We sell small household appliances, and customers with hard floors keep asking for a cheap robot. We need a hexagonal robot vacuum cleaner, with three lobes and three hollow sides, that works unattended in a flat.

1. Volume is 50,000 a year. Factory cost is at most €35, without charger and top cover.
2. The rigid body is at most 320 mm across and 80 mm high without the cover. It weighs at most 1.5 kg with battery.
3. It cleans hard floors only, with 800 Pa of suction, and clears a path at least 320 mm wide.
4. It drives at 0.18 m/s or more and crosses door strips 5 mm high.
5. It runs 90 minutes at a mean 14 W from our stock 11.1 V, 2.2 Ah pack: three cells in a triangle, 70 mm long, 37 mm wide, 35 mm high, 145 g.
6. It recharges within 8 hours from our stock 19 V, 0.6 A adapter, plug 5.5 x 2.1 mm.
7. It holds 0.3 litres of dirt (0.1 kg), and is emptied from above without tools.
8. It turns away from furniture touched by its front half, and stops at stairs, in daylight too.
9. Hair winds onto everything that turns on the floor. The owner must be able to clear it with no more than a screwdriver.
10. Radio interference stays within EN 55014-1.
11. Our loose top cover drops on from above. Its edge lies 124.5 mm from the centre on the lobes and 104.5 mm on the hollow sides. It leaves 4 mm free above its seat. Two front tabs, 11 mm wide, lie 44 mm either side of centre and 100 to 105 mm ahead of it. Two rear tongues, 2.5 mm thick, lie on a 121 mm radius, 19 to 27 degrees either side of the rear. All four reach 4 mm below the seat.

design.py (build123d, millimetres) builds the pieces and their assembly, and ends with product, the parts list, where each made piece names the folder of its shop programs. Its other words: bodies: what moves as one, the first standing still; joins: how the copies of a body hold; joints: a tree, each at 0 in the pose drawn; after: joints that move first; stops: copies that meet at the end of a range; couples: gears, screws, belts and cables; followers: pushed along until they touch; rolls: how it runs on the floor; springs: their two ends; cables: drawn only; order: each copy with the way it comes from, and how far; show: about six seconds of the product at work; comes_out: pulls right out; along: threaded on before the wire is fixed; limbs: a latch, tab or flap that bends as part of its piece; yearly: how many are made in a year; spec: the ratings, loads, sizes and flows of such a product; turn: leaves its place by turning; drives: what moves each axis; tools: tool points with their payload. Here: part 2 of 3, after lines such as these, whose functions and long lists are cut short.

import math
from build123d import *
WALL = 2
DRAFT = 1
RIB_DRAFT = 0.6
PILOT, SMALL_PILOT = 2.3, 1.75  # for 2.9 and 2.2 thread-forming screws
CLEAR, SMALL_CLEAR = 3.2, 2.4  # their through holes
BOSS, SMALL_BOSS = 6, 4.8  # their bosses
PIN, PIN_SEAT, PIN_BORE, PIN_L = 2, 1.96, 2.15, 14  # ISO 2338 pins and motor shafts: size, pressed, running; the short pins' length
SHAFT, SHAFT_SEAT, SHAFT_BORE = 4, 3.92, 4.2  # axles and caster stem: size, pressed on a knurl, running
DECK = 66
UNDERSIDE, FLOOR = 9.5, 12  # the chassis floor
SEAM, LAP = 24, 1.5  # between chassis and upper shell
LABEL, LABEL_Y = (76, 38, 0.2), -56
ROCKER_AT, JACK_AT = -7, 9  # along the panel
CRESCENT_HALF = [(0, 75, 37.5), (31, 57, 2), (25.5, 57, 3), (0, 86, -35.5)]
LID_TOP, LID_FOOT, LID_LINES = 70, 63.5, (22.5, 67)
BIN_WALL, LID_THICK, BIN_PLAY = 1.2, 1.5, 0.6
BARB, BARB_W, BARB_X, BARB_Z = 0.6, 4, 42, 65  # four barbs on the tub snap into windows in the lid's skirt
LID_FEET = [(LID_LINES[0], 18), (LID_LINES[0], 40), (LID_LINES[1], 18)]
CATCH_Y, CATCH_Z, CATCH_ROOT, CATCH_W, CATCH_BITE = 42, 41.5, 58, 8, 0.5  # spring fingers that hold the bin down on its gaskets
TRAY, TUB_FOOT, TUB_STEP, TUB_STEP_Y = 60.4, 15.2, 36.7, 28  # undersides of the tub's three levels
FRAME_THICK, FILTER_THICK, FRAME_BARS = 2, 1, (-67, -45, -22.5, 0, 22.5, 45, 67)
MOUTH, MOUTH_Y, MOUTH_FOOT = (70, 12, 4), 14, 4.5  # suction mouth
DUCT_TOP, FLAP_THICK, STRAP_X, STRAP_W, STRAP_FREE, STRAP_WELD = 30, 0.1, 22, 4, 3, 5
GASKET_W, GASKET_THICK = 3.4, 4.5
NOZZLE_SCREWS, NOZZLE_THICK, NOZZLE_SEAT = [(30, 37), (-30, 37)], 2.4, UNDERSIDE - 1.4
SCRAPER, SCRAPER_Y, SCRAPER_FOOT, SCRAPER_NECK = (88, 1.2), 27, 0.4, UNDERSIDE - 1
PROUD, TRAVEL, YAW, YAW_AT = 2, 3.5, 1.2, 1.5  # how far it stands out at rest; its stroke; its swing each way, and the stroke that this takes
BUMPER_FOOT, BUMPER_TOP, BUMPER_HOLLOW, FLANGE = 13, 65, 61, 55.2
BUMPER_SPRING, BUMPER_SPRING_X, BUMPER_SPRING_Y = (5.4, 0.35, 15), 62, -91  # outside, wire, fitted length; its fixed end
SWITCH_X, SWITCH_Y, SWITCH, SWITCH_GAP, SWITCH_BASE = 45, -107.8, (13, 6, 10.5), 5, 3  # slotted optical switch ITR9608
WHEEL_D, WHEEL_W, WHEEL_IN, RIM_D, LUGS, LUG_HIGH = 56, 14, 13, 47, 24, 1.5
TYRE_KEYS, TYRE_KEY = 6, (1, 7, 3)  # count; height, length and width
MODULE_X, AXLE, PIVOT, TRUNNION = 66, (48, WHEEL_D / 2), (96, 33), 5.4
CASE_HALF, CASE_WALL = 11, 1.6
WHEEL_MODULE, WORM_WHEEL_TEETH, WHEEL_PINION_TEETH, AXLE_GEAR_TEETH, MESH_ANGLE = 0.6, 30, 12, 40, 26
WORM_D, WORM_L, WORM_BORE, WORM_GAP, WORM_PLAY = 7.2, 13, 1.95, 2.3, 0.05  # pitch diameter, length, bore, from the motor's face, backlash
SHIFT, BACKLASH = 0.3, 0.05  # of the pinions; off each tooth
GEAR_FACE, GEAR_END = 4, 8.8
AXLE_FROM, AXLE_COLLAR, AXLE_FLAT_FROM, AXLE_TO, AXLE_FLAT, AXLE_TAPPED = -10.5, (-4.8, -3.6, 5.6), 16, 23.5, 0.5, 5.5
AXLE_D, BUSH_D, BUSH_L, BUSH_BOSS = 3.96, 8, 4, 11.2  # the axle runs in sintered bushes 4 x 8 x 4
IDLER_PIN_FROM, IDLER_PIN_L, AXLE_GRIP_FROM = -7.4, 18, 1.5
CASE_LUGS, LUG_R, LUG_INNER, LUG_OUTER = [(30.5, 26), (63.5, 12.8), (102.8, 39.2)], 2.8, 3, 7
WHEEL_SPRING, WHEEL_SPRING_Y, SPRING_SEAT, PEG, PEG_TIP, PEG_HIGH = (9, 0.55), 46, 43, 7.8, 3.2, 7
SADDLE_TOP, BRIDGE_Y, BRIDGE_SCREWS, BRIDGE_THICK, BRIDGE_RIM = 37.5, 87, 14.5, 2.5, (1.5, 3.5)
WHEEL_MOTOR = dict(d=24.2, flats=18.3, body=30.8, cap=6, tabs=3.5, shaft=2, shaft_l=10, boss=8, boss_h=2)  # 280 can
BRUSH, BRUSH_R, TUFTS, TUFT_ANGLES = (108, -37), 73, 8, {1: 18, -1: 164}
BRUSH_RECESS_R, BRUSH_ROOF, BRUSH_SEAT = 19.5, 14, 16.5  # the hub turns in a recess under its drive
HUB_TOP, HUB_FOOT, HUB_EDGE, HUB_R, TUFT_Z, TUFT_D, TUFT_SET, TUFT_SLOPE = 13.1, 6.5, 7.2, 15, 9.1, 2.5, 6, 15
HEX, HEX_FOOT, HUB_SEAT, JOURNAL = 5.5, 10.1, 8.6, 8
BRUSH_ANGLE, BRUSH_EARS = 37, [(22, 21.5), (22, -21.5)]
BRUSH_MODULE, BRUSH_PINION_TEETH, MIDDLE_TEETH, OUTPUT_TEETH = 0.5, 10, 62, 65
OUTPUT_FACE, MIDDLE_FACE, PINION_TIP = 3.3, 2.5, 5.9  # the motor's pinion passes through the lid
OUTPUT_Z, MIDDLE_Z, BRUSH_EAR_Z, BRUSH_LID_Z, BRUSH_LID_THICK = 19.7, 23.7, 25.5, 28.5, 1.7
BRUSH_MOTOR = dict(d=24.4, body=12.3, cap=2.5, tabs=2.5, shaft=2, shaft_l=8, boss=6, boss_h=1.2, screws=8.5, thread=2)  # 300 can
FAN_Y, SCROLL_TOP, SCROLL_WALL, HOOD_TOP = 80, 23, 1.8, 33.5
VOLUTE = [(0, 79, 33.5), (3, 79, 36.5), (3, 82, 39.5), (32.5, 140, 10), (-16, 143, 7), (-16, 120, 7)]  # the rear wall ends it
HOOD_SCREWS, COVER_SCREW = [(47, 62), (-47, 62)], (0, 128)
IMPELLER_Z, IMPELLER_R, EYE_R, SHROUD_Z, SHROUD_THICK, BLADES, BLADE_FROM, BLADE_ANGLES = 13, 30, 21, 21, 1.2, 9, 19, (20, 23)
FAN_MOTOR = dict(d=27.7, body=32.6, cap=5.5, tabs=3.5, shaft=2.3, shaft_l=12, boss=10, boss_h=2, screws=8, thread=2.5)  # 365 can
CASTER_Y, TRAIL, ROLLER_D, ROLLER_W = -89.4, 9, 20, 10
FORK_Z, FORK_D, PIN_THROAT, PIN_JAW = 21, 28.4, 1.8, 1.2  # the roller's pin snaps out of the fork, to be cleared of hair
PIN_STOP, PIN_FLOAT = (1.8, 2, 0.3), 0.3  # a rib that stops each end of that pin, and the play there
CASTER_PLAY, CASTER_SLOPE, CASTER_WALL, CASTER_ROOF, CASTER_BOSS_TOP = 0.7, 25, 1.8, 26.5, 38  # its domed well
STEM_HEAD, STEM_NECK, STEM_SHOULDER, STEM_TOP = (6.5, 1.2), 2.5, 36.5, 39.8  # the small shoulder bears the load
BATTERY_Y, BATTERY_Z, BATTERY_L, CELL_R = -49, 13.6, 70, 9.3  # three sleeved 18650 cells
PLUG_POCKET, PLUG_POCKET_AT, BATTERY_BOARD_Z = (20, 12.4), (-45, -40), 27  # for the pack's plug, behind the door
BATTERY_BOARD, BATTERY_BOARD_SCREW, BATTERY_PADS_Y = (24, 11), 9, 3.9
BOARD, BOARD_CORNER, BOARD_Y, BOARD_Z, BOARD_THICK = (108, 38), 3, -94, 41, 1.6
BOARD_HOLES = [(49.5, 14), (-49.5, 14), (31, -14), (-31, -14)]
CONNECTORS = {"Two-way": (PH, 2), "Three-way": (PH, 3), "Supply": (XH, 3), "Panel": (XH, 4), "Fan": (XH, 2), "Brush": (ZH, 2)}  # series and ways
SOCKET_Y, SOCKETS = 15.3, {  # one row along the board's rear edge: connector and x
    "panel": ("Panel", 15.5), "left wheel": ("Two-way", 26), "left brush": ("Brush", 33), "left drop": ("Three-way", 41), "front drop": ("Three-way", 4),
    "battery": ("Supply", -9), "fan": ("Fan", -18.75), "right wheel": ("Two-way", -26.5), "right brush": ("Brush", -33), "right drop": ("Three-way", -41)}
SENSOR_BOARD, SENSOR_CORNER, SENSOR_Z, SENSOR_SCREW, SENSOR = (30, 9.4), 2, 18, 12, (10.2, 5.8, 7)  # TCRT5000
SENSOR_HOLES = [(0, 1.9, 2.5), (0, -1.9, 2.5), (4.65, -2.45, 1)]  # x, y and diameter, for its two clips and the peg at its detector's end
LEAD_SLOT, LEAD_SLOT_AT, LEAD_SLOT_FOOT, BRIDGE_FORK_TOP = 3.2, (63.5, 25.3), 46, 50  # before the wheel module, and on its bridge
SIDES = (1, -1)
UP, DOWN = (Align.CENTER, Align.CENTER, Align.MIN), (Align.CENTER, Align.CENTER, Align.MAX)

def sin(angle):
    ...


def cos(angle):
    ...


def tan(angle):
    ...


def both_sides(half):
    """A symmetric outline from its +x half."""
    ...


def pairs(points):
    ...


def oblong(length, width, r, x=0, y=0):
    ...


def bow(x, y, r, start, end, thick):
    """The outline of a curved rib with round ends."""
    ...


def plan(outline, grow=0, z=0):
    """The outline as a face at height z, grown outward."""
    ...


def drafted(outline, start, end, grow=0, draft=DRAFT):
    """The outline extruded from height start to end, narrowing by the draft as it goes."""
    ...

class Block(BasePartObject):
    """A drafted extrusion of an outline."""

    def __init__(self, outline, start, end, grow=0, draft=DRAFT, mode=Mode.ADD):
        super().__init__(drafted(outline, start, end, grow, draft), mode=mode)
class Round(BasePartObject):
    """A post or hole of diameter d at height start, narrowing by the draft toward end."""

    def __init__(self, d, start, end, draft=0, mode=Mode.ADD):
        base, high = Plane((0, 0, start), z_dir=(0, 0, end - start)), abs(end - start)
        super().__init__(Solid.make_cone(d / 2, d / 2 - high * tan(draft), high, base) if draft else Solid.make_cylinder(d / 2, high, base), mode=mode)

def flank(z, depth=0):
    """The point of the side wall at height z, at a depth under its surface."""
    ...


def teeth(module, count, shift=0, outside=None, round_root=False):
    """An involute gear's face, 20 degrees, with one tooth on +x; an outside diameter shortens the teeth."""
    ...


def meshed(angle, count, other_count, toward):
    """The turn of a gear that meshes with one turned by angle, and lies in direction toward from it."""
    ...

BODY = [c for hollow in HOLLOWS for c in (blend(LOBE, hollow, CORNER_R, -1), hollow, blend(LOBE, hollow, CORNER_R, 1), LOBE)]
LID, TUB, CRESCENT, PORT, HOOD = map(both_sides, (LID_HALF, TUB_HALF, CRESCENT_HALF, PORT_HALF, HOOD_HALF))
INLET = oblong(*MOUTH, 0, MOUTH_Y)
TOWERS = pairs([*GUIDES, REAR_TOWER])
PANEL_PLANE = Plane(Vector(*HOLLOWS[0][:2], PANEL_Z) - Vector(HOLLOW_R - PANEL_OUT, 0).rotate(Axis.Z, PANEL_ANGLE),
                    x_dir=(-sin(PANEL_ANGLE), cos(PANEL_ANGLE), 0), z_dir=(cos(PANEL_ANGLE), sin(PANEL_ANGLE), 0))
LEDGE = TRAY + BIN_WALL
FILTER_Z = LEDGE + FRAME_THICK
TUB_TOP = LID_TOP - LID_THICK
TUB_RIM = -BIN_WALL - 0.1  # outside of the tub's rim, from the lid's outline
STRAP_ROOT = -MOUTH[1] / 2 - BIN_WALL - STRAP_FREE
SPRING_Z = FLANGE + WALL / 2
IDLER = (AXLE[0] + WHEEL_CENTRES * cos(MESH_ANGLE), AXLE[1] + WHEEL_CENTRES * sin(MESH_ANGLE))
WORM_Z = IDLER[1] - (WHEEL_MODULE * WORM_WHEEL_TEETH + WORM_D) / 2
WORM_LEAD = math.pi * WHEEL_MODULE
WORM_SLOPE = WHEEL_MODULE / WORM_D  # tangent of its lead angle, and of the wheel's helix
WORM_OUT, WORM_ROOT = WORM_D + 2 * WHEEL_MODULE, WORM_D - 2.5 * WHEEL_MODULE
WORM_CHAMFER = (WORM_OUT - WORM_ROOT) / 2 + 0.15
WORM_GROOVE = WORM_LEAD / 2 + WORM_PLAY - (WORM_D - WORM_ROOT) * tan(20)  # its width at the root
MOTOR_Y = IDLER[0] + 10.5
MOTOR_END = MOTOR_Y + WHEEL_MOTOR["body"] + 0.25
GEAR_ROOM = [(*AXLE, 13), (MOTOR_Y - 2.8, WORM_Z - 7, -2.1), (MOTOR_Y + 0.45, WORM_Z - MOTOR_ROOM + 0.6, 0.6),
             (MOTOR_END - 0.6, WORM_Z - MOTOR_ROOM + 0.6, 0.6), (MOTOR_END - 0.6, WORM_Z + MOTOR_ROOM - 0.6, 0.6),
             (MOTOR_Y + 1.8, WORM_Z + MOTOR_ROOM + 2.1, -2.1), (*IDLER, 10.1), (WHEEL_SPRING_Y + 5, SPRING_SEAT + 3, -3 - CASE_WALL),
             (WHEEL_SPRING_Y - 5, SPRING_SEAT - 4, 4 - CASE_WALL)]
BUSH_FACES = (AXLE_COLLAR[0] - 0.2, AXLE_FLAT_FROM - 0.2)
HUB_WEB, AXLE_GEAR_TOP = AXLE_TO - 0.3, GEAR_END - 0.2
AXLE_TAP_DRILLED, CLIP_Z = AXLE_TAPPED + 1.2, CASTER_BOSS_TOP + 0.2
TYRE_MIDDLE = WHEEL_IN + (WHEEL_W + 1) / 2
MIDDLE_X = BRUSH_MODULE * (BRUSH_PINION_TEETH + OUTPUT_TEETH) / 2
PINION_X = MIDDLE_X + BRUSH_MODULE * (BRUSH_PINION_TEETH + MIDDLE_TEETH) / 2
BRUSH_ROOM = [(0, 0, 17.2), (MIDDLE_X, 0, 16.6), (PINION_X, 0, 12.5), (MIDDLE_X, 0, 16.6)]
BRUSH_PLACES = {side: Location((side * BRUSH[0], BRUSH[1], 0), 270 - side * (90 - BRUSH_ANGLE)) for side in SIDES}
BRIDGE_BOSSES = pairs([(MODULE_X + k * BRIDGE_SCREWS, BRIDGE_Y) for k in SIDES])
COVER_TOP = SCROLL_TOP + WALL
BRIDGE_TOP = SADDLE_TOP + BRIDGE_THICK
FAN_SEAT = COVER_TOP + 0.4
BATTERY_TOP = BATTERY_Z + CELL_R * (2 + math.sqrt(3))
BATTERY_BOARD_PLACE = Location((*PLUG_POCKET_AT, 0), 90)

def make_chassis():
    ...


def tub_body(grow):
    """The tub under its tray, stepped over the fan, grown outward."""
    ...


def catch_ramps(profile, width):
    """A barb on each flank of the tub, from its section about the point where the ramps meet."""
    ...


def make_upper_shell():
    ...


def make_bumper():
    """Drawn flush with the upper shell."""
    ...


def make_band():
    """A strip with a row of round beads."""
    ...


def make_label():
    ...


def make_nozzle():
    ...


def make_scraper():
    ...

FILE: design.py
def lid_windows():
    """Two bars along y that pierce the lid's skirt in front and behind."""
    return [Solid.make_box(BARB_W + 1, 200, 1.6, Plane((side * BARB_X - (BARB_W + 1) / 2, -80, BARB_Z - 0.45))) - drafted(LID, LID_FOOT, LID_TOP, -BIN_WALL, 0) for side in SIDES]


def make_bin_tub():
    x, y, r = CRESCENT_HALF[0]
    with BuildPart() as tub:
        # barbs for the lid: 25 degrees on, 45 off
        Block(LID, BARB_Z, BARB_Z + 1.5, TUB_RIM + BARB, 25)
        Block(LID, BARB_Z, BARB_Z - 0.7, TUB_RIM + BARB, 45)
        with BuildSketch(Plane.XY.offset(TRAY)):
            with Locations(*pairs([(BARB_X, 20)])):
                Rectangle(BARB_W, 120)
        extrude(amount=LID_TOP - TRAY, mode=Mode.INTERSECT)
        for end in (TRAY, TUB_TOP):
            Block(LID, BARB_Z, end, TUB_RIM)
        add(tub_body(0))
        add(catch_ramps([(-0.1, -2.3), (CATCH_BITE, -1), (CATCH_BITE, -0.2), (-0.1, 0.22)], CATCH_W - 2))
        Block(LID, TUB_TOP, LEDGE, TUB_RIM - BIN_WALL, mode=Mode.SUBTRACT)
        add(tub_body(-BIN_WALL), mode=Mode.SUBTRACT)
        # curved wall between the dirt and the clean-air shaft
        add(drafted(bow(x, y, r + 1.2, 195, 345, 1), LEDGE, TUB_STEP + BIN_WALL / 2, draft=-RIB_DRAFT) & tub_body(-BIN_WALL / 2))
        Block(PORT, TUB_STEP, TUB_STEP + BIN_WALL, draft=0, mode=Mode.SUBTRACT)
        # inlet duct, and two ribs for the flap's straps
        Block(INLET, TUB_FOOT + BIN_WALL, DUCT_TOP, BIN_WALL)
        with Locations(*pairs([(STRAP_X, MOUTH_Y + STRAP_ROOT + (STRAP_FREE - STRAP_WELD) / 2)])):
            Block(oblong(1.6, STRAP_FREE + STRAP_WELD + 1.4, 0.5), DUCT_TOP, TUB_FOOT + BIN_WALL, draft=-DRAFT)
        Block(INLET, TUB_FOOT, DUCT_TOP, mode=Mode.SUBTRACT)
    return tub.part


def make_inlet_flap():
    """Hinged on two straps, so that 40 Pa lift it to 45 degrees"""
    with BuildPart() as flap:
        with BuildSketch():
            add(plan(oblong(*MOUTH), BIN_WALL))
            with Locations(*pairs([(STRAP_X, STRAP_ROOT)])):
                Rectangle(STRAP_W, 2 * STRAP_FREE + 2)
            with Locations((0, STRAP_ROOT - STRAP_WELD / 2)):  # strip that is welded to the tub's ribs
                RectangleRounded(2 * STRAP_X + STRAP_W + 4, STRAP_WELD, 1)
        extrude(amount=FLAP_THICK)
    return flap.part


def make_filter_frame():
    edge = TUB_RIM - BIN_WALL - 0.3
    x, y, r = CRESCENT_HALF[0]
    with BuildPart() as frame:
        with BuildSketch(Plane.XY.offset(LEDGE)):
            with Locations(*[(bar, 20) for bar in FRAME_BARS]):
                Rectangle(2, 110)
            with Locations((0, 18)):
                Rectangle(200, 2)
            with Locations((x, y)):
                Circle(r + 3.5)
            add(plan(LID, edge + 1) - plan(LID, edge - 4))
            add(plan(LID, edge), mode=Mode.INTERSECT)
            add(plan(CRESCENT), mode=Mode.SUBTRACT)
        extrude(amount=FRAME_THICK)
    return frame.part


def make_filter():
    with BuildPart() as sheet:
        with BuildSketch():
            add(plan(LID, TUB_RIM - BIN_WALL - 0.3))
            add(plan(CRESCENT), mode=Mode.SUBTRACT)
        extrude(amount=FILTER_THICK)
    return sheet.part


def make_bin_lid():
    lip, lip_foot = TUB_RIM - BIN_WALL - 0.1, FILTER_Z + FILTER_THICK - 0.1
    with BuildPart() as lid:
        Block(LID, LID_FOOT, LID_TOP)
        fillet(lid.edges().group_by(Axis.Z)[-1], 1.2)
        Block(LID, LID_FOOT, TUB_TOP, 0.1 - BIN_WALL, mode=Mode.SUBTRACT)
        add(lid_windows(), mode=Mode.SUBTRACT)  # below the deck
        # lip and feet that hold the filter down on its ledge and on the shaft's wall
        add(drafted(LID, TUB_TOP, lip_foot, lip) - drafted(LID, TUB_TOP, lip_foot, lip - BIN_WALL, -DRAFT))
        with Locations(*pairs(LID_FEET)):
            Block(oblong(0.9, 8, 0.4), lip_foot, TUB_TOP, draft=-DRAFT)
        # four fine cross lines
        with BuildSketch(Plane.XY.offset(LID_TOP)):
            with Locations(*pairs([(x, 20) for x in LID_LINES])):
                Rectangle(0.8, 110)
            add(plan(LID, -5), mode=Mode.INTERSECT)
        extrude(amount=0.25)
    return lid.part


def gasket(outline):
    with BuildPart() as ring:
        with BuildSketch():
            add(plan(outline, GASKET_W))
            add(plan(outline), mode=Mode.SUBTRACT)
        extrude(amount=GASKET_THICK)
    return ring.part


def make_inlet_gasket():
    return gasket(INLET)


def make_outlet_gasket():
    return gasket(PORT)


def screw_ears(screws):
    """Tabs that reach from the fan's axis to its screws."""
    return [plan([(x, y, 4.5), (0, FAN_Y, 14)]) for x, y in screws]


def make_fan_cover():
    with BuildPart() as cover:
        with BuildSketch(Plane.XY.offset(SCROLL_TOP)):
            add([plan(VOLUTE[:-1], SCROLL_WALL), plan(HOOD, WALL), *screw_ears(HOOD_SCREWS)])
            add(plan(BODY, flank(SEAM, FLOOR - UNDERSIDE + 0.2)[0]), mode=Mode.INTERSECT)
            with Locations(*HOOD_SCREWS, COVER_SCREW):
                Circle(CLEAR / 2, mode=Mode.SUBTRACT)
            with Locations((0, FAN_Y)):
                Circle(EYE_R, mode=Mode.SUBTRACT)
                Circle(FAN_MOTOR["d"] / 2 + 0.5)  # motor seat on four spokes
                Rectangle(2 * EYE_R + 2, 3, rotation=45)
                Rectangle(2 * EYE_R + 2, 3, rotation=-45)
        extrude(amount=WALL)
        with Locations((0, FAN_Y)):
            Round(FAN_MOTOR["d"] - 2, COVER_TOP, FAN_SEAT)
            Round(FAN_MOTOR["boss"] + 0.1, SCROLL_TOP, FAN_SEAT, mode=Mode.SUBTRACT)
        with Locations(*pairs([(FAN_MOTOR["screws"], FAN_Y)])):
            Round(2.8, SCROLL_TOP, FAN_SEAT, mode=Mode.SUBTRACT)
    return cover.part


def make_fan_hood():
    can = FAN_MOTOR["d"]
    with BuildPart() as hood:
        with BuildSketch(Plane.XY.offset(COVER_TOP)):
            add(screw_ears(HOOD_SCREWS))
            with Locations(*HOOD_SCREWS):
                Circle(CLEAR / 2, mode=Mode.SUBTRACT)
        extrude(amount=WALL)
        Block(HOOD, COVER_TOP, HOOD_TOP, WALL)
        Block(HOOD, COVER_TOP, HOOD_TOP - WALL, mode=Mode.SUBTRACT)
        Block(PORT, HOOD_TOP - WALL, HOOD_TOP, draft=0, mode=Mode.SUBTRACT)
        with Locations((0, FAN_Y)):
            Round(can + 6.6, HOOD_TOP, HOOD_TOP + 3, DRAFT)
            Round(can + 3.2, HOOD_TOP, HOOD_TOP + 3, -DRAFT, mode=Mode.SUBTRACT)  # seat for the O-ring 27 x 2
            Round(can + 0.5, HOOD_TOP - WALL, HOOD_TOP, -DRAFT, mode=Mode.SUBTRACT)
    return hood.part


def blade_arc():
    """A backward blade's centre on +x, its radius, and the angles of its ends."""
    (inlet, outlet), r1, r2 = BLADE_ANGLES, BLADE_FROM, IMPELLER_R - 0.9
    r = (r2 ** 2 - r1 ** 2) / (2 * (r2 * cos(outlet) - r1 * cos(inlet)))
    centre = math.sqrt(r1 ** 2 + r ** 2 - 2 * r1 * r * cos(inlet))
    return centre, r, *(math.degrees(math.acos((at ** 2 - r ** 2 - centre ** 2) / (2 * r * centre))) for at in (r2, r1))


def shroud_pegs():
    """The middles of three blades, where pegs locate the shroud for welding."""
    centre, r, start, end = blade_arc()
    return [Rot(0, 0, 120 * k) * Pos(centre + r * cos((start + end) / 2), r * sin((start + end) / 2)) for k in range(3)]


def make_impeller():
    centre, r, start, end = blade_arc()
    with BuildPart() as impeller:
        Round(2 * IMPELLER_R, IMPELLER_Z, IMPELLER_Z + 1.5)
        Round(6, SHROUD_Z - 0.6, IMPELLER_Z + 1.5, -10)
        with PolarLocations(0, BLADES):
            Block(bow(centre, 0, r, start, end, 1.2), SHROUD_Z, IMPELLER_Z + 1.5, draft=-DRAFT)
        with Locations(*shroud_pegs()):
            Round(1.1, SHROUD_Z, SHROUD_Z + SHROUD_THICK)
        Round(FAN_MOTOR["shaft"] - 0.03, IMPELLER_Z, SHROUD_Z, mode=Mode.SUBTRACT)
    return impeller.part


def make_impeller_shroud():
    with BuildPart() as shroud:
        with BuildSketch(Plane.XY.offset(SHROUD_Z)):
            Circle(IMPELLER_R)
            Circle(EYE_R, mode=Mode.SUBTRACT)
            with Locations(*shroud_pegs()):
                Circle(0.6, mode=Mode.SUBTRACT)
        extrude(amount=SHROUD_THICK)
    return shroud.part


# Wheel modules

def terminal_window(way):
    return drafted(oblong(6, 19.5, 0.5, MOTOR_END + 1, WORM_Z), 0, way * 4.4, draft=3)


def gear_case_half(way):
    """What both halves share; way is 1 for the outer one and -1 for the inner."""
    face, floor = way * CASE_HALF, way * (CASE_HALF - CASE_WALL)
    with BuildPart() as half:
        Block(GEAR_ROOM, 0, face, CASE_WALL, RIB_DRAFT)
        for (y, z), root in zip(CASE_LUGS, (AXLE, (IDLER[0], WORM_Z), (PIVOT[0] + 2, PIVOT[1]))):
            toward = (Vector(*root) - Vector(y, z)).normalized() * 4.5
            Block([(y, z, LUG_R), (y + toward.X, z + toward.Y, LUG_R - 0.8)], 0, LUG_OUTER if way > 0 else -LUG_INNER, draft=RIB_DRAFT)
        with BuildSketch(Plane.XY):  # its half of the spring's peg
            with Locations((WHEEL_SPRING_Y, SPRING_SEAT)):
                Polygon((0, -1), (PEG / 2, -1), (PEG / 2, 0.6), (PEG_TIP / 2, PEG_HIGH), (0, PEG_HIGH), align=None)
        revolve(axis=Axis((WHEEL_SPRING_Y, 0, 0), (0, -way, 0)), revolution_arc=180)
        Block(GEAR_ROOM, 0, floor, draft=RIB_DRAFT, mode=Mode.SUBTRACT)
        # cradle for the motor's boss, and a window for its terminals
        Block(oblong(1.3, 13.4, 0.3, MOTOR_Y - 0.75, WORM_Z + 0.6), 0, floor, draft=-RIB_DRAFT)
        with Locations(Plane.YZ * Pos(WORM_Z, 0)):
            Round(WHEEL_MOTOR["boss"] + 0.1, MOTOR_Y - 2, MOTOR_Y, mode=Mode.SUBTRACT)
        add(terminal_window(way), mode=Mode.SUBTRACT)
        with Locations(PIVOT):
            Round(TRUNNION, face, face + way * 3)
            Round(2.4, face + way * 3, face, mode=Mode.SUBTRACT)
    return half.part


def bush_seat(face):
    """A press seat with a lead-in, below the given height."""
    r = BUSH_D / 2 - 0.02
    return Solid.make_cylinder(r, BUSH_L, Plane.XY.offset(face - BUSH_L)) + Solid.make_cone(r, r + 0.25, 1.1, Plane.XY.offset(face - 1.1))


def make_left_inner_case():
    floor = CASE_WALL - CASE_HALF
    with BuildPart() as case:
        add(gear_case_half(-1))
        with Locations(AXLE):
            Round(BUSH_BOSS, BUSH_FACES[0], floor, -DRAFT)
            add(bush_seat(BUSH_FACES[0]), mode=Mode.SUBTRACT)
            Round(SHAFT + 0.6, BUSH_FACES[0], -CASE_HALF, mode=Mode.SUBTRACT)
        with Locations(IDLER):
            Round(5, -GEAR_FACE / 2 - 0.5, floor, -DRAFT)
            Round(PIN + 0.03, -2, IDLER_PIN_FROM, mode=Mode.SUBTRACT)
        Block(oblong(1.4, 6, 0.4, MOTOR_Y - WORM_GAP - WORM_L - 1, WORM_Z - 0.5), 3, floor, draft=-RIB_DRAFT)  # thrust face for the worm
        with Locations(*CASE_LUGS):
            Round(SMALL_CLEAR, 0, -LUG_INNER, mode=Mode.SUBTRACT)
    return case.part


def make_left_outer_case():
    with BuildPart() as case:
        add(gear_case_half(1))
        with Locations(AXLE):
            Round(BUSH_BOSS, BUSH_FACES[1], CASE_HALF, -DRAFT)
            Round(7.6, GEAR_END + 0.2, CASE_HALF - 1)
            add(bush_seat(BUSH_FACES[1]), mode=Mode.SUBTRACT)
            Round(SHAFT + 0.6, GEAR_END, BUSH_FACES[1], mode=Mode.SUBTRACT)
        with Locations(IDLER):
            Round(5, GEAR_END + 0.2, CASE_HALF + 1)
            Round(PIN + 0.03, GEAR_END, IDLER_PIN_FROM + IDLER_PIN_L + 0.2, mode=Mode.SUBTRACT)
        with Locations(*CASE_LUGS):
            Round(SMALL_PILOT, LUG_OUTER, 0, RIB_DRAFT, mode=Mode.SUBTRACT)
    return case.part


def make_right_inner_case():
    with BuildPart() as case:
        add(make_left_inner_case().mirror(Plane.XY))
    return case.part


def make_right_outer_case():
    with BuildPart() as case:
        add(make_left_outer_case().mirror(Plane.XY))
    return case.part


def make_worm():
    flare = (WORM_OUT + 0.2 - WORM_ROOT) / 2 * tan(20)
    with BuildSketch(Plane.XZ) as groove:
        Polygon((WORM_ROOT / 2, -WORM_GROOVE / 2), (WORM_OUT / 2 + 0.1, -WORM_GROOVE / 2 - flare), (WORM_OUT / 2 + 0.1, WORM_GROOVE / 2 + flare), (WORM_ROOT / 2, WORM_GROOVE / 2), align=None)
    turn = sweep(groove.sketch, Helix(WORM_LEAD, WORM_LEAD, WORM_D / 2), is_frenet=True)
    with BuildPart() as worm:
        Cylinder(WORM_OUT / 2, WORM_L, rotation=(0, 0, 100), align=UP)
        chamfer(worm.edges().filter_by(GeomType.CIRCLE), WORM_CHAMFER)
        for k in range(-1, math.ceil(WORM_L / WORM_LEAD) + 1):
            add(Pos(0, 0, k * WORM_LEAD) * turn, mode=Mode.SUBTRACT)
        Round(WORM_BORE, 0, WORM_L, mode=Mode.SUBTRACT)
    return worm.part

def make_worm_wheel():
    twist = math.degrees(GEAR_FACE * WORM_SLOPE / (WHEEL_MODULE * WORM_WHEEL_TEETH / 2))  # right-handed, as the worm
    face = Location((0, 0, -GEAR_FACE / 2), -twist / 2) * teeth(WHEEL_MODULE, WORM_WHEEL_TEETH, round_root=True)
    with BuildPart() as gear:
        add(Solid.extrude_linear_with_rotation(face, (0, 0, 0), (0, 0, GEAR_FACE), twist))
        extrude(Pos(0, 0, GEAR_FACE / 2) * teeth(WHEEL_MODULE, WHEEL_PINION_TEETH, SHIFT), GEAR_END - GEAR_FACE / 2, dir=(0, 0, 1))
        Round(13, -GEAR_FACE / 2, 0, 3, mode=Mode.SUBTRACT)
        Round(5, -GEAR_FACE / 2 - 0.3, 0, -3)
        Round(PIN_BORE, -GEAR_FACE, GEAR_END, mode=Mode.SUBTRACT)
    return gear.part


def make_axle_gear():
    top = AXLE_GEAR_TOP
    with BuildPart() as gear:
        extrude(Pos(0, 0, top - GEAR_FACE) * teeth(WHEEL_MODULE, AXLE_GEAR_TEETH, -SHIFT), GEAR_FACE, dir=(0, 0, 1))
        Round(18.5, top, top - 2, 3, mode=Mode.SUBTRACT)
        Round(7.6, top - GEAR_FACE, AXLE_COLLAR[1], DRAFT)
        Round(7.6, top - 2, GEAR_END, DRAFT)
        Round(SHAFT_SEAT, AXLE_COLLAR[1], GEAR_END, mode=Mode.SUBTRACT)
        Round(SHAFT + 0.4, AXLE_COLLAR[1], AXLE_GRIP_FROM, DRAFT, mode=Mode.SUBTRACT)  # leads onto the knurl
    return gear.part


def axle_profile():
    start, end, d = AXLE_COLLAR
    r = AXLE_D / 2
    return [(0, AXLE_FROM), (r - 0.3, AXLE_FROM), (r, AXLE_FROM + 0.3), (r, start), (d / 2, start), (d / 2, end), (r, end), (r, AXLE_TO - 0.3), (r - 0.3, AXLE_TO), (0, AXLE_TO)]


def make_axle():
    with BuildPart() as axle:
        with BuildSketch(Plane.XZ):
            Polygon(*axle_profile(), align=None)
        revolve(axis=Axis.Z)
        with Locations(*[(side * SHAFT / 2, 0, AXLE_FLAT_FROM) for side in SIDES]):
            Box(2 * AXLE_FLAT, SHAFT, AXLE_TO - AXLE_FLAT_FROM, align=UP, mode=Mode.SUBTRACT)
        Round(2, AXLE_TO, AXLE_TO - AXLE_TAPPED, mode=Mode.SUBTRACT)  # M2
        Round(1.6, AXLE_TO, AXLE_TO - AXLE_TAP_DRILLED, mode=Mode.SUBTRACT)
    return axle.part


def tyre_keys():
    """Blocks on the rim that drive the tyre and keep it on."""
    high, length, width = TYRE_KEY
    outer, inner = (drafted(oblong(2 * high, length, 0.4, RIM_D / 2, 0), TYRE_MIDDLE, TYRE_MIDDLE + side * width / 2, draft=5) for side in SIDES)
    key = outer + inner
    return [key.rotate(Axis.Z, 360 * k / TYRE_KEYS) for k in range(TYRE_KEYS)]


def make_wheel_hub():
    web, end = HUB_WEB, WHEEL_IN + WHEEL_W
    with BuildPart() as hub:
        for edge in (WHEEL_IN, end):
            Round(RIM_D, TYRE_MIDDLE, edge, DRAFT)
        add(tyre_keys())
        Round(RIM_D - 3.6, WHEEL_IN, web, DRAFT, mode=Mode.SUBTRACT)
        Round(RIM_D - 4, end, web + WALL, 3, mode=Mode.SUBTRACT)
        with PolarLocations(0, 6):
            Block(oblong(15.6, 1.1, 0.5, 14.5, 0), WHEEL_IN + 3, web, draft=-RIB_DRAFT)
        Round(BUSH_BOSS + 3.6, WHEEL_IN - 0.5, web, -DRAFT)  # hair guard over the bearing
        Round(BUSH_BOSS + 1.2, WHEEL_IN - 0.5, web, DRAFT, mode=Mode.SUBTRACT)
        Round(7.4, AXLE_FLAT_FROM + 0.3, web, -DRAFT)
        with BuildSketch(Plane.XY.offset(AXLE_FLAT_FROM)):
            Circle(SHAFT / 2)
            with Locations(*pairs([(SHAFT / 2 + 0.03, 0)])):
                Rectangle(2 * AXLE_FLAT, SHAFT, mode=Mode.SUBTRACT)
        extrude(amount=AXLE_TO - AXLE_FLAT_FROM, mode=Mode.SUBTRACT)
        Round(2.2, AXLE_TO, end, mode=Mode.SUBTRACT)
    return hub.part


def make_tyre():
    start, end = WHEEL_IN + 1, WHEEL_IN + WHEEL_W
    with BuildPart() as tyre:
        for edge, stagger in ((start, 0), (end, 180 / LUGS)):
            with BuildPart():
                Round(WHEEL_D, TYRE_MIDDLE, edge, DRAFT)
                with PolarLocations(WHEEL_D / 2, LUGS, stagger + 90 / LUGS):
                    Block(oblong(2 * LUG_HIGH, 2.6, 0.6), TYRE_MIDDLE, edge, draft=-DRAFT, mode=Mode.SUBTRACT)
        Round(RIM_D - 0.5, start, end, RIB_DRAFT, mode=Mode.SUBTRACT)  # stretched on the rim
        add(tyre_keys(), mode=Mode.SUBTRACT)
    return tyre.part


def make_pivot_bridge():
    reach, (rim, high), eye = PIVOT[0] - BRIDGE_Y, BRIDGE_RIM, 4.6
    outline = both_sides([(BRIDGE_SCREWS, 0, eye), (CASE_HALF + 1.9, reach + 1.5, 2.3), (0, reach + 14, -14)])
    with BuildPart() as bridge:
        Block(outline, SADDLE_TOP, BRIDGE_TOP + high)
        Block(outline, BRIDGE_TOP, BRIDGE_TOP + high, -rim, -DRAFT, mode=Mode.SUBTRACT)
        with Locations(*pairs([(BRIDGE_SCREWS, 0)])):
            Round(CLEAR, SADDLE_TOP, BRIDGE_TOP, mode=Mode.SUBTRACT)
        with Locations(*pairs([(CASE_HALF + 1.6, reach)])):
            Block(oblong(2, TRUNNION - 0.4, 0.5), SADDLE_TOP, PIVOT[1] + TRUNNION / 2 + 0.15, draft=3)
        with Locations(*pairs([(LEAD_SLOT / 2 + 1.5, 1.2 - eye)])):  # fork for the leads
            Block(oblong(3, 1.6, 0.5), BRIDGE_FORK_TOP, BRIDGE_TOP, draft=-DRAFT)
    return bridge.part


# Side brushes

def brush_ears():
    return [plan([(x, y, 3.6), (x, y * 0.7, 5)]) for x, y in BRUSH_EARS]


def make_brush_case():
    floor = BRUSH_SEAT + CASE_WALL
    with BuildPart() as case:
        Block(BRUSH_ROOM, BRUSH_LID_Z, BRUSH_SEAT, CASE_WALL)
        with BuildSketch(Plane.XY.offset(BRUSH_EAR_Z)):
            add(brush_ears())
            with Locations(*BRUSH_EARS):
                Circle(CLEAR / 2, mode=Mode.SUBTRACT)
        extrude(amount=BRUSH_LID_Z - BRUSH_EAR_Z)
        Block(BRUSH_ROOM, BRUSH_LID_Z, floor, mode=Mode.SUBTRACT)
        Round(JOURNAL + 3.4, BRUSH_ROOF, OUTPUT_Z - 0.3)  # bearing, and pilot in the chassis
        Round(JOURNAL + 0.2, OUTPUT_Z, BRUSH_ROOF, RIB_DRAFT, mode=Mode.SUBTRACT)
        with Locations((MIDDLE_X, 0)):
            Round(5, floor, OUTPUT_Z - 0.7)
            Round(PIN_SEAT, BRUSH_SEAT, OUTPUT_Z, mode=Mode.SUBTRACT)
    return case.part


def make_brush_lid():
    with BuildPart() as lid:
        with BuildSketch(Plane.XY.offset(BRUSH_LID_Z)):
            add([plan(BRUSH_ROOM, CASE_WALL), *brush_ears()])
            Circle(SHAFT_BORE / 2, mode=Mode.SUBTRACT)
            with Locations(*BRUSH_EARS):
                Circle(CLEAR / 2, mode=Mode.SUBTRACT)
            with Locations((PINION_X, 0)):
                Circle(BRUSH_MOTOR["boss"] / 2 + 0.05, mode=Mode.SUBTRACT)
            with Locations(*[(PINION_X, side * BRUSH_MOTOR["screws"]) for side in SIDES]):
                Circle(1.1, mode=Mode.SUBTRACT)
        extrude(amount=BRUSH_LID_THICK)
        with Locations((PINION_X, 0, BRUSH_LID_Z + BRUSH_LID_THICK)):  # lead-in for pinion and motor
            Round(BRUSH_MOTOR["boss"] + 0.7, 0, -0.4, 45, mode=Mode.SUBTRACT)
        with Locations((MIDDLE_X, 0)):  # blind seat that shuts the pin in
            Round(5, BRUSH_LID_Z + BRUSH_LID_THICK, BRUSH_SEAT + PIN_L + 1.4, DRAFT)
            Round(PIN + 0.1, BRUSH_LID_Z, BRUSH_SEAT + PIN_L + 0.2, mode=Mode.SUBTRACT)
        with BuildSketch(Plane.XY.offset(BRUSH_LID_Z)):  # lip that locates it in the case
            add(plan(BRUSH_ROOM, -0.12))
            add(plan(BRUSH_ROOM, -1.3), mode=Mode.SUBTRACT)
        extrude(amount=-1.2)
    return lid.part


def make_brush_pinion():
    with BuildPart() as gear:
        extrude(Pos(0, 0, MIDDLE_Z - 0.5) * teeth(BRUSH_MODULE, BRUSH_PINION_TEETH, SHIFT, PINION_TIP), 4.5, dir=(0, 0, 1))
        Round(PIN_SEAT, OUTPUT_Z, BRUSH_LID_Z, mode=Mode.SUBTRACT)
    return gear.part


def make_middle_gear():
    with BuildPart() as gear:
        extrude(Pos(0, 0, MIDDLE_Z) * teeth(BRUSH_MODULE, MIDDLE_TEETH, -SHIFT), MIDDLE_FACE, dir=(0, 0, 1))
        extrude(Pos(0, 0, MIDDLE_Z) * teeth(BRUSH_MODULE, BRUSH_PINION_TEETH, SHIFT), MIDDLE_Z - OUTPUT_Z + 0.6, dir=(0, 0, -1))
        Round(26, MIDDLE_Z + MIDDLE_FACE, MIDDLE_Z + 1.5, 3, mode=Mode.SUBTRACT)
        Round(5, MIDDLE_Z + 1.5, BRUSH_LID_Z - 0.2, DRAFT)
        Round(PIN_BORE, BRUSH_SEAT, BRUSH_LID_Z, mode=Mode.SUBTRACT)
    return gear.part


def make_output_gear():
    with BuildPart() as gear:
        extrude(Pos(0, 0, OUTPUT_Z) * teeth(BRUSH_MODULE, OUTPUT_TEETH, -SHIFT), OUTPUT_FACE, dir=(0, 0, 1))
        Round(27, OUTPUT_Z + OUTPUT_FACE, OUTPUT_Z + 1.6, 3, mode=Mode.SUBTRACT)
        Round(JOURNAL + 2.5, OUTPUT_Z - 0.2, OUTPUT_Z)  # thrust collar
        Round(JOURNAL, OUTPUT_Z, HUB_TOP, RIB_DRAFT)
        Round(5.2, OUTPUT_Z + 1.6, BRUSH_LID_Z - 0.2, DRAFT)
        Round(SHAFT, BRUSH_LID_Z - 0.2, BRUSH_LID_Z + BRUSH_LID_THICK)
        with BuildSketch(Plane.XY.offset(HEX_FOOT)):
            RegularPolygon(HEX / 2, 6, major_radius=False)
        extrude(amount=HUB_TOP - HEX_FOOT)
        Round(SMALL_PILOT, HEX_FOOT, OUTPUT_Z + 1, RIB_DRAFT, mode=Mode.SUBTRACT)
        Round(SMALL_PILOT, BRUSH_LID_Z + BRUSH_LID_THICK, OUTPUT_Z + 2.5, RIB_DRAFT, mode=Mode.SUBTRACT)
    return gear.part


TUFT_PLACES = [Rot(0, 0, 360 * k / TUFTS) * Pos(HUB_R, 0, TUFT_Z) * Rot(0, TUFT_SLOPE, 0) for k in range(TUFTS)]


def brush_hub_blank():
    """A smooth dish with its screw sunk; the tufts are set in ribs inside it."""
    with BuildPart() as hub:
        with BuildSketch(Plane.XZ):
            Polygon((0, HUB_FOOT), (HUB_R / 2, HUB_FOOT), (HUB_R - 0.5, HUB_EDGE), (HUB_R, HUB_EDGE + 0.5), (HUB_R + 0.1, HUB_TOP), (0, HUB_TOP), align=None)
        revolve(axis=Axis.Z)
        with PolarLocations(0, TUFTS, 180 / TUFTS):
            Block([(HUB_R / 2, 0, 0.9), (HUB_R - 3.7, 0, 2.3)], HUB_TOP, HUB_EDGE + 1.2, mode=Mode.SUBTRACT)
        with BuildSketch(Plane.XY.offset(HEX_FOOT)):
            RegularPolygon(HEX / 2 + 0.05, 6, major_radius=False)
        extrude(amount=HUB_TOP - HEX_FOOT, mode=Mode.SUBTRACT)
        Round(SMALL_BOSS + 0.2, HUB_FOOT, HUB_SEAT, 3, mode=Mode.SUBTRACT)
        Round(SMALL_CLEAR, HUB_SEAT, HEX_FOOT, mode=Mode.SUBTRACT)
    return hub.part


def make_brush_hub():
    with BuildPart() as hub:
        add(brush_hub_blank())
        with Locations(*[place * Rot(0, 90, 0) for place in TUFT_PLACES]):
            Round(TUFT_D, 1, -TUFT_SET, mode=Mode.SUBTRACT)
    return hub.part


def make_felt_washer():
    with BuildPart() as washer:
        Round(JOURNAL + 6, 0, 1)
        Round(JOURNAL + 0.2, 0, 1, mode=Mode.SUBTRACT)
    return washer.part


def make_tuft():
    """Nylon bristles along +x, fanned out from a root that is set in the hub, and bent up 7 mm at their tips by the floor."""
    length = BRUSH_R - HUB_R - 2
    bent = Pos(2, 0, 0) * Rot(0, math.degrees(math.asin((TUFT_Z - 2 * sin(TUFT_SLOPE) - 0.92) / length)) - TUFT_SLOPE, 0)
    with BuildPart() as tuft:
        with Locations(Plane.YZ):
            Round(TUFT_D + 0.04, 0.8 - TUFT_SET, 3.5)  # its wire anchor, which bites into the hole's wall, is left out
        for z, angles in ((-0.65, (-9.5, -6, -2.5, 1, 4.5, 8)), (0, (-8, -4.8, -1.4, 2.2, 5.8, 9.5)), (0.65, (-7, -3.6, -0.2, 3.3, 6.8))):
            with BuildSketch(Plane(bent).offset(z - 0.25)):
                for angle in angles:
                    with Locations(Pos(0, angle / 25) * Rot(0, 0, angle)):
                        Rectangle(length, 0.7, align=(Align.MIN, Align.CENTER))
            extrude(amount=0.5)
    return tuft.part


# Caster

def make_caster_fork():
    seat_end = PIN_L / 2 + PIN_FLOAT
    with BuildPart() as fork:
        Round(FORK_D, FORK_Z, FORK_Z + WALL, DRAFT)
        Round(8, CASTER_ROOF - 0.5, FORK_Z + WALL, -DRAFT)
        cheek = Plane.YZ * drafted([(TRAIL, ROLLER_D / 2, PIN / 2 + PIN_JAW), (TRAIL + 2.45, FORK_Z + 0.1, 0.5), (-5, FORK_Z + 0.1, 0.5)], -ROLLER_W, ROLLER_W, draft=0)
        add([cheek & drafted(oblong(1.8, 30, 0.5, side * (ROLLER_W / 2 + 1.2), 0), 3, FORK_Z, draft=-RIB_DRAFT) for side in SIDES])
        with Locations(*pairs([(seat_end + PIN_JAW - PIN_STOP[0] / 2, TRAIL - PIN_STOP[1] / 2)])):  # on the front jaws only, so that the rear ones can spring
            Block(oblong(*PIN_STOP), (ROLLER_D - PIN) / 2, FORK_Z, draft=-RIB_DRAFT)
        Round(SHAFT_SEAT, FORK_Z, CASTER_ROOF, mode=Mode.SUBTRACT)
        with BuildSketch(Plane.YZ):  # seats for the pin, with a flared throat
            with Locations((TRAIL, ROLLER_D / 2)):
                Circle(PIN_SEAT / 2)
                Polygon((-PIN_THROAT / 2, 0), (-PIN_THROAT / 2, -1), (-PIN * 0.7, -3), (PIN * 0.7, -3), (PIN_THROAT / 2, -1), (PIN_THROAT / 2, 0), align=None)
        extrude(amount=seat_end, both=True, mode=Mode.SUBTRACT)
    return fork.part


def make_caster_roller():
    with BuildPart() as roller:
        with BuildSketch(Plane.XZ):
            r, w = ROLLER_D / 2, ROLLER_W / 2
            with BuildLine():
                ThreePointArc((r - 0.9, -w + 0.3), (r, 0), (r - 0.9, w - 0.3))
                side = [(r - 0.9, w - 0.3), (r - 2.2, w - 0.3), (r - 2.4, 1), (2.7, 1), (2.5, w), (PIN_BORE / 2, w)]
                Polyline(*side, *[(x, -z) for x, z in reversed(side)])
            make_face()
        revolve(axis=Axis.Z)
    return roller.part


def stem_profile():
    (d, high), r, neck = STEM_HEAD, SHAFT / 2, STEM_NECK / 2
    return [(0, FORK_Z - high), (d / 2 - 0.3, FORK_Z - high), (d / 2, FORK_Z - high + 0.3), (d / 2, FORK_Z), (r, FORK_Z), (r, STEM_SHOULDER - 0.2), (r - 0.2, STEM_SHOULDER),
            (neck, STEM_SHOULDER), (neck, STEM_TOP - 0.3), (neck - 0.3, STEM_TOP), (0, STEM_TOP)]


def make_caster_stem():
    with BuildPart() as stem:
        with BuildSketch(Plane.XZ):
            Polygon(*stem_profile(), align=None)
        revolve(axis=Axis.Z)
    return stem.part


# Boards

def bare_board(size, r, screws, d, holes=()):
    with BuildPart() as board:
        with BuildSketch():
            RectangleRounded(*size, r)
            for x, y, across in [*[(x, y, d) for x, y in screws], *holes]:
                with Locations((x, y)):
                    Circle(across / 2, mode=Mode.SUBTRACT)
        extrude(amount=BOARD_THICK)
    return board.part


def make_main_board():
    return bare_board(BOARD, BOARD_CORNER, BOARD_HOLES, CLEAR)


def make_sensor_board():
    return bare_board(SENSOR_BOARD, SENSOR_CORNER, pairs([(SENSOR_SCREW, 0)]), SMALL_CLEAR, SENSOR_HOLES)


def make_battery_board():
    return bare_board(BATTERY_BOARD, SENSOR_CORNER, pairs([(BATTERY_BOARD_SCREW, 0)]), SMALL_CLEAR)


# Springs and bought parts

def spring(outside, wire, length):
    with BuildPart() as coil:
        Round(outside, 0, length)
        Round(outside - 2 * wire, 0, length, mode=Mode.SUBTRACT)
    return coil.part


def make_wheel_spring():
    return spring(*WHEEL_SPRING, TRAY - WALL - SPRING_SEAT)


def make_bumper_spring():
    return spring(*BUMPER_SPRING)


def make_motor(d, body, cap, tabs, shaft, boss, boss_h, flats=None, screws=0, thread=0, **_):
    with BuildPart() as motor:
        for less, start, end in ((0, 0, cap - body), (1, cap - body, -body)):
            with BuildSketch(Plane.XY.offset(start)):
                Circle((d - less) / 2)
                if flats:
                    Rectangle(d, flats - less, mode=Mode.INTERSECT)
            extrude(amount=end - start)
        fillet(motor.faces().sort_by(Axis.Z)[-1].edges(), 0.9)
        Round(boss, boss_h, -body - tabs / 2)
        Round(shaft + 0.04, boss_h, -boss_h - 1, mode=Mode.SUBTRACT)
        with Locations(*[(side * d * 0.33, 0, -body) for side in SIDES]):
            Box(0.4, d * 0.1, tabs, align=DOWN)
        if screws:
            with Locations(*pairs([(screws, 0)])):
                Round(thread, 0, -3, mode=Mode.SUBTRACT)
    return motor.part


def make_motor_shaft(shaft, shaft_l, boss_h, **_):
    with BuildPart() as rotor:
        Round(shaft, -boss_h - 0.9, shaft_l)
        chamfer(rotor.edges().group_by(Axis.Z)[-1], 0.2)
    return rotor.part


def make_screw(d, length, head, high, point):
    with BuildPart() as screw:
        with BuildSketch(Plane.XZ):
            tip = [(0.1 * d, -length), (d / 2, 0.8 * d - length)] if point else [(0.38 * d, -length), (d / 2, 0.12 * d - length)]
            Polygon((0, -length), *tip, (d / 2, 0), (head / 2, 0), (head / 2, 0.5 * high), (0.43 * head, 0.82 * high), (0.31 * head, high), (0, high), align=None)
        revolve(axis=Axis.Z)
        with Locations(Pos(0, 0, high), Pos(0, 0, high) * Rot(0, 0, 90)):
            Box(0.5 * head, 0.12 * head, 0.55 * high, align=DOWN, mode=Mode.SUBTRACT)
    return screw.part


def make_pin(length):
    with BuildPart() as pin:
        Round(PIN, 0, length)
        chamfer(pin.edges().filter_by(GeomType.CIRCLE), 0.2)
    return pin.part


def make_bush():
    with BuildPart() as bush:
        Round(BUSH_D, 0, BUSH_L)
        Round(SHAFT, 0, BUSH_L, mode=Mode.SUBTRACT)
        chamfer(bush.edges().filter_by(GeomType.CIRCLE), 0.2)
    return bush.part


def make_caster_clip():
    """A push-on washer whose four prongs bite into the stem; drawn flat"""
    with BuildPart() as clip:
        with BuildSketch():
            Circle(3.5)
            Circle(STEM_NECK / 2 - 0.02, mode=Mode.SUBTRACT)
            with PolarLocations(1.6, 4):
                Rectangle(1.8, 0.4, mode=Mode.SUBTRACT)
        extrude(amount=0.3)
    return clip.part


def make_o_ring():
    with BuildPart() as ring:
        Torus(14.5, 1)
    return ring.part


def make_battery():
    with BuildPart() as pack:
        with BuildSketch(Plane.YZ):
            add(plan([(-CELL_R, CELL_R, CELL_R), (CELL_R, CELL_R, CELL_R), (0, BATTERY_TOP - BATTERY_Z - CELL_R, CELL_R)]))
        extrude(amount=BATTERY_L / 2, both=True)
    return pack.part


def make_bump_switch():
    with BuildPart() as switch:
        Box(*SWITCH, align=UP)
        with Locations((0, 0, SWITCH_BASE)):
            Box(SWITCH_GAP, *SWITCH[1:], align=UP, mode=Mode.SUBTRACT)
        chamfer(switch.edges().filter_by(Axis.Y).group_by(Axis.Z)[-1], 0.5)
        with Locations((0, 0, SWITCH[2] - 2.2)):
            Box(SWITCH_GAP + 1, 0.5, 2, mode=Mode.SUBTRACT)  # the beam's slits
    return switch.part


def make_rocker_housing():
    with BuildPart() as housing:
        Box(15, 10.5, 1.5, align=UP)
        fillet(housing.edges().filter_by(Axis.Z), 1)
        chamfer(housing.faces().sort_by(Axis.Z)[-1].edges(), 0.5)
        Box(13.2, 8.2, 10.5, align=DOWN)
        with BuildSketch(Plane.XZ):  # snap wedges
            Polygon((6.55, -0.8), (7.3, -2.4), (6.55, -6.8), align=None)
            mirror(about=Plane.YZ)
        extrude(amount=1.9, both=True)
        with Locations((0, 0, -4)):
            Box(11.2, 6.8, 15, align=UP, mode=Mode.SUBTRACT)
        with Locations(Location((0, 0, 0.75), (90, 0, 0))):
            Cylinder(0.65, 7.7, mode=Mode.SUBTRACT)
        with Locations((0, 0, -10.5), (5, 0, -10.5)):
            Box(0.8, 2.8, 6, align=DOWN)
    return housing.part


def make_rocker():
    r, top = 5.45, 1.05
    with BuildPart() as rocker:
        with BuildSketch(Plane.XZ * Location((0, 0.75), 11)):
            Circle(r)
            Polygon((0, top), (-r, top + r * tan(11)), (-r, -2), (r, -2), (r, top + r * tan(11)), align=None, mode=Mode.INTERSECT)
        extrude(amount=3.25, both=True)
        with Locations(Location((0, 0, 0.75), (90, 0, 0))):
            Cylinder(0.6, 7.6)
    return rocker.part


def make_jack():
    with BuildPart() as jack:
        Round(10, 0, 2)
        Round(8, 0, -8)
        Round(6.5, -8, -13)
        Round(5.7, 2, -7, mode=Mode.SUBTRACT)
        Round(2, -7, 0.5)
    return jack.part


def make_jack_nut():
    with BuildPart() as nut:
        with BuildSketch():
            RegularPolygon(6.5, 6, major_radius=False)
            Circle(4, mode=Mode.SUBTRACT)
        extrude(amount=4)
    return nut.part


def make_lamp():
    high = DECK - BOARD_Z - BOARD_THICK
    with BuildPart() as lamp:
        Round(5, 0, high)
        fillet(lamp.edges().group_by(Axis.Z)[-1], 2.45)
        Round(5.8, high - 8.6, high - 7.6)
    return lamp.part


def make_drop_sensor():
    with BuildPart() as sensor:
        Box(*SENSOR[:2], SENSOR[2] - 1.5, align=DOWN)
        Box(1, SENSOR[1], SENSOR[2], align=DOWN)  # screen between emitter and detector
        with Locations(*[(side * 2.4, 0, 1.6 - SENSOR[2]) for side in SIDES]):
            Sphere(1.5)
        *clips, (peg_x, peg_y, peg_d) = SENSOR_HOLES
        with Locations(*[(x, y * 1.3) for x, y, _ in clips]):
            Box(1.4, 0.7, BOARD_THICK + 1.2, align=UP)  # the clips' barbs are left out
        with Locations((peg_x, peg_y)):
            Round(peg_d - 0.2, 0, BOARD_THICK - 0.4)
    return sensor.part


def make_socket(ways, pitch, ends, deep, high, **_):
    length = pitch * (ways - 1) + ends
    with BuildPart() as socket:
        Box(length, deep, high, align=UP)
        with Locations((0, 0, 1.5)):
            Box(length - 1, deep - 1, high, align=UP, mode=Mode.SUBTRACT)
        with Locations((0, deep / 2 - 0.25, 1.5)):
            Box(1.2, 1, high, align=UP, mode=Mode.SUBTRACT)  # keyway
    return socket.part


def make_plug(ways, pitch, ends, deep, mated, key, lip, **_):
    length = pitch * (ways - 1) + ends
    with BuildPart() as plug:
        with Locations((0, 0, 1.5)):
            Box(length - 0.98, deep - 0.98, mated - 1.5, align=UP)
        with Locations((0, deep / 2 - 0.35, 2)):
            Box(1, 0.7, key, align=UP)
        with Locations((0, 0, mated)):
            Box(length, deep, lip, align=DOWN)
    return plug.part


# Where things stand; of a pair, the first is on the robot's left

def on_axis(side, centre, turn=0):
    """The place of a turning piece in a wheel module."""
    return Plane((side * MODULE_X, *centre), x_dir=(0, cos(turn), sin(turn)), z_dir=(side, 0, 0)).location


def from_above(places, z):
    return [(place if isinstance(place, Location) else Pos(*place)) * Pos(0, 0, z) for place in places]


def from_below(places, z):
    return [place * Rot(180, 0, 0) for place in from_above(places, z)]


HANDS = {1: "left", -1: "right"}
CASE_PLACES = {side: Plane.YZ.offset(side * MODULE_X).location for side in SIDES}
MOTOR_PLACES = {side: Plane((side * MODULE_X, MOTOR_Y, WORM_Z), x_dir=(0, 0, 1), z_dir=(0, -1, 0)).location for side in SIDES}
WORM_TURN = -360 * ((MOTOR_Y - IDLER[0] - WORM_GAP) / WORM_LEAD + 0.5)
AXLE_GEAR_TURN = meshed(0, WHEEL_PINION_TEETH, AXLE_GEAR_TEETH, MESH_ANGLE + 180)
HUB_PLACES = {side: Location((side * BRUSH[0], BRUSH[1], 0), TUFT_ANGLES[side]) for side in SIDES}
MIDDLE_TURNS = {side: meshed(TUFT_ANGLES[side] - BRUSH_PLACES[side].orientation.Z, OUTPUT_TEETH, BRUSH_PINION_TEETH, 0) for side in SIDES}
BRUSH_MOTOR_PLACES = {side: BRUSH_PLACES[side] * Pos(PINION_X, 0, BRUSH_LID_Z + BRUSH_LID_THICK) * Rot(0, 0, 90) * Rot(180, 0, 0) for side in SIDES}
FAN_MOTOR_PLACE = Pos(0, FAN_Y, FAN_SEAT) * Rot(180, 0, 0)
ROCKER_PLACE, JACK_PLACE = (PANEL_PLANE.location * Pos(along, 0, 0) for along in (ROCKER_AT, JACK_AT))
ROLLER_PLACE = Plane.YZ.location * Pos(CASTER_Y + TRAIL, ROLLER_D / 2)
BATTERY_PLUG_PLACE = BATTERY_BOARD_PLACE * Pos(0, 0, BATTERY_BOARD_Z) * Rot(180, 0, 0)
BOARD_TOP = BOARD_Z + BOARD_THICK
SOCKET_PLACES = {name: [Pos(x, BOARD_Y + SOCKET_Y, BOARD_TOP) for kind, x in SOCKETS.values() if kind == name] for name in CONNECTORS}

if __name__ == "__main__":
    long_screw, screw = (make_screw(2.9, length, 5.5, 2.4, True) for length in (13, 9.5))
    middle_small_screw, small_screw = (make_screw(2.2, length, 4.2, 1.8, True) for length in (9.5, 6.5))
    m2_screw, m25_screw, hub_screw = make_screw(2, 4, 4, 1.6, False), make_screw(2.5, 5, 5, 2.1, False), make_screw(2, 6, 4, 1.6, False)
    worm, worm_wheel, axle_gear, axle, wheel_hub, tyre = make_worm(), make_worm_wheel(), make_axle_gear(), make_axle(), make_wheel_hub(), make_tyre()
    wheel_motor, wheel_rotor, wheel_spring, bridge = make_motor(**WHEEL_MOTOR), make_motor_shaft(**WHEEL_MOTOR), make_wheel_spring(), make_pivot_bridge()
    brush_case, brush_lid, pinion, middle_gear, output_gear = make_brush_case(), make_brush_lid(), make_brush_pinion(), make_middle_gear(), make_output_gear()
    brush_motor, brush_rotor, brush_hub, tuft, felt = make_motor(**BRUSH_MOTOR), make_motor_shaft(**BRUSH_MOTOR), make_brush_hub(), make_tuft(), make_felt_washer()
    switch, bumper_spring, sensor_board, sensor = make_bump_switch(), make_bumper_spring(), make_sensor_board(), make_drop_sensor()
    long_pin, pin, bush = make_pin(IDLER_PIN_L), make_pin(PIN_L), make_bush()
    sockets, plugs = ({name: make(ways, **series) for name, (series, ways) in CONNECTORS.items()} for make in (make_socket, make_plug))
    assembly = Compound(children=[
        Location() * make_chassis(),  # Chassis-1
        Location() * make_upper_shell(),  # Upper shell-1
        *[place * screw for place in from_below(TOWERS, FLANGE - 1 - WALL)],  # Shell screw
        Pos(0, LABEL_Y, DECK) * make_label(),  # Label-1
        Pos(0, -PROUD, 0) * make_bumper(),  # Bumper-1
        Pos(0, -PROUD, 0) * make_band(),  # Band-1
        *[Pos(side * BUMPER_SPRING_X, BUMPER_SPRING_Y, SPRING_Z) * Rot(90, 0, 0) * bumper_spring for side in SIDES],  # Bumper spring
        *[place * switch for place in from_above(pairs([(SWITCH_X, SWITCH_Y)]), BOARD_TOP)],  # Bump switch
        Location() * make_bin_tub(),  # Bin tub-1
        Pos(0, MOUTH_Y, DUCT_TOP) * make_inlet_flap(),  # Inlet flap-1
        Location() * make_filter_frame(),  # Filter frame-1
        Pos(0, 0, FILTER_Z) * make_filter(),  # Filter-1
        Location() * make_bin_lid(),  # Bin lid-1
        Pos(0, 0, FLOOR) * make_inlet_gasket(),  # Inlet gasket-1
        Pos(0, 0, HOOD_TOP) * make_outlet_gasket(),  # Outlet gasket-1
        Location() * make_nozzle(),  # Nozzle-1
        Pos(0, SCRAPER_Y, 0) * make_scraper(),  # Scraper-1
        *[place * screw for place in from_below(NOZZLE_SCREWS, NOZZLE_SEAT)],  # Nozzle screw
        Location() * make_fan_cover(),  # Fan cover-1
        Location() * make_fan_hood(),  # Fan hood-1
        Pos(0, FAN_Y, HOOD_TOP + 1) * make_o_ring(),  # Fan seal-1
        FAN_MOTOR_PLACE * make_motor(**FAN_MOTOR),  # Fan motor-1
        FAN_MOTOR_PLACE * make_motor_shaft(**FAN_MOTOR),  # Fan motor shaft-1
        Pos(0, FAN_Y, 0) * make_impeller(),  # Impeller-1
        Pos(0, FAN_Y, 0) * make_impeller_shroud(),  # Impeller shroud-1
        *[place * m25_screw for place in from_below(pairs([(FAN_MOTOR["screws"], FAN_Y)]), SCROLL_TOP)],  # Fan motor screw
        *[place * long_screw for place in from_above(HOOD_SCREWS, COVER_TOP + WALL)],  # Hood screw
        Pos(*COVER_SCREW, COVER_TOP) * screw,  # Cover screw-1
        CASE_PLACES[1] * make_left_inner_case(),  # Left inner case-1
        CASE_PLACES[1] * make_left_outer_case(),  # Left outer case-1
        CASE_PLACES[-1] * make_right_inner_case(),  # Right inner case-1
        CASE_PLACES[-1] * make_right_outer_case(),  # Right outer case-1

        *[on_axis(side, lug) * Pos(0, 0, -LUG_INNER) * Rot(180, 0, 0) * middle_small_screw for side in SIDES for lug in CASE_LUGS],  # Case screw
        *[place * wheel_motor for place in MOTOR_PLACES.values()],  # Wheel motor
        *[place * wheel_rotor for place in MOTOR_PLACES.values()],  # Wheel motor shaft
        *[place * Pos(0, 0, WORM_GAP) * Rot(0, 0, WORM_TURN) * worm for place in MOTOR_PLACES.values()],  # Worm
        *[on_axis(side, IDLER) * worm_wheel for side in SIDES],  # Worm wheel
        *[on_axis(side, IDLER) * Pos(0, 0, IDLER_PIN_FROM) * long_pin for side in SIDES],  # Worm wheel pin
        *[on_axis(side, AXLE) * Pos(0, 0, face - BUSH_L) * bush for side in SIDES for face in BUSH_FACES],  # Axle bush
        *[on_axis(side, AXLE, AXLE_GEAR_TURN) * axle_gear for side in SIDES],  # Axle gear
        *[on_axis(side, AXLE) * axle for side in SIDES],  # Axle
        *[on_axis(side, AXLE) * wheel_hub for side in SIDES],  # Wheel hub
        *[on_axis(side, AXLE) * tyre for side in SIDES],  # Tyre
        *[on_axis(side, AXLE) * Pos(0, 0, HUB_WEB + WALL) * hub_screw for side in SIDES],  # Wheel screw
        *[Pos(side * MODULE_X, WHEEL_SPRING_Y, SPRING_SEAT) * wheel_spring for side in SIDES],  # Wheel spring
        *[Pos(side * MODULE_X, BRIDGE_Y, 0) * bridge for side in SIDES],  # Pivot bridge
        *[place * screw for place in from_above(BRIDGE_BOSSES, BRIDGE_TOP)],  # Bridge screw
        *[place * brush_case for place in BRUSH_PLACES.values()],  # Brush case
        *[place * brush_lid for place in BRUSH_PLACES.values()],  # Brush lid
        *[place * Pos(*ear, BRUSH_LID_Z + BRUSH_LID_THICK) * long_screw for place in BRUSH_PLACES.values() for ear in BRUSH_EARS],  # Brush case screw
        *[place * brush_motor for place in BRUSH_MOTOR_PLACES.values()],  # Brush motor
        *[place * brush_rotor for place in BRUSH_MOTOR_PLACES.values()],  # Brush motor shaft
        *[place * Pos(k * BRUSH_MOTOR["screws"], 0, BRUSH_LID_THICK) * m2_screw for place in BRUSH_MOTOR_PLACES.values() for k in SIDES],  # Brush motor screw
        *[BRUSH_PLACES[side] * Location((PINION_X, 0, 0), meshed(MIDDLE_TURNS[side], MIDDLE_TEETH, BRUSH_PINION_TEETH, 0)) * pinion for side in SIDES],  # Brush pinion
        *[BRUSH_PLACES[side] * Location((MIDDLE_X, 0, 0), MIDDLE_TURNS[side]) * middle_gear for side in SIDES],  # Middle gear
        *[place * Pos(MIDDLE_X, 0, BRUSH_SEAT) * pin for place in BRUSH_PLACES.values()],  # Middle gear pin
        *[place * output_gear for place in HUB_PLACES.values()],  # Output gear
        *[place * Pos(0, 0, HUB_TOP) * felt for place in HUB_PLACES.values()],  # Felt washer
        *[place * brush_hub for place in HUB_PLACES.values()],  # Brush hub
        *[hub * place * tuft for hub in HUB_PLACES.values() for place in TUFT_PLACES],  # Tuft
        *[place * middle_small_screw for place in from_below(HUB_PLACES.values(), HUB_SEAT)],  # Brush screw
        Pos(0, CASTER_Y, 0) * make_caster_fork(),  # Caster fork-1
        Pos(0, CASTER_Y, 0) * make_caster_stem(),  # Caster stem-1
        Pos(0, CASTER_Y, CLIP_Z) * make_caster_clip(),  # Caster clip-1
        ROLLER_PLACE * make_caster_roller(),  # Caster roller-1
        ROLLER_PLACE * Pos(0, 0, -PIN_L / 2) * pin,  # Roller pin-1
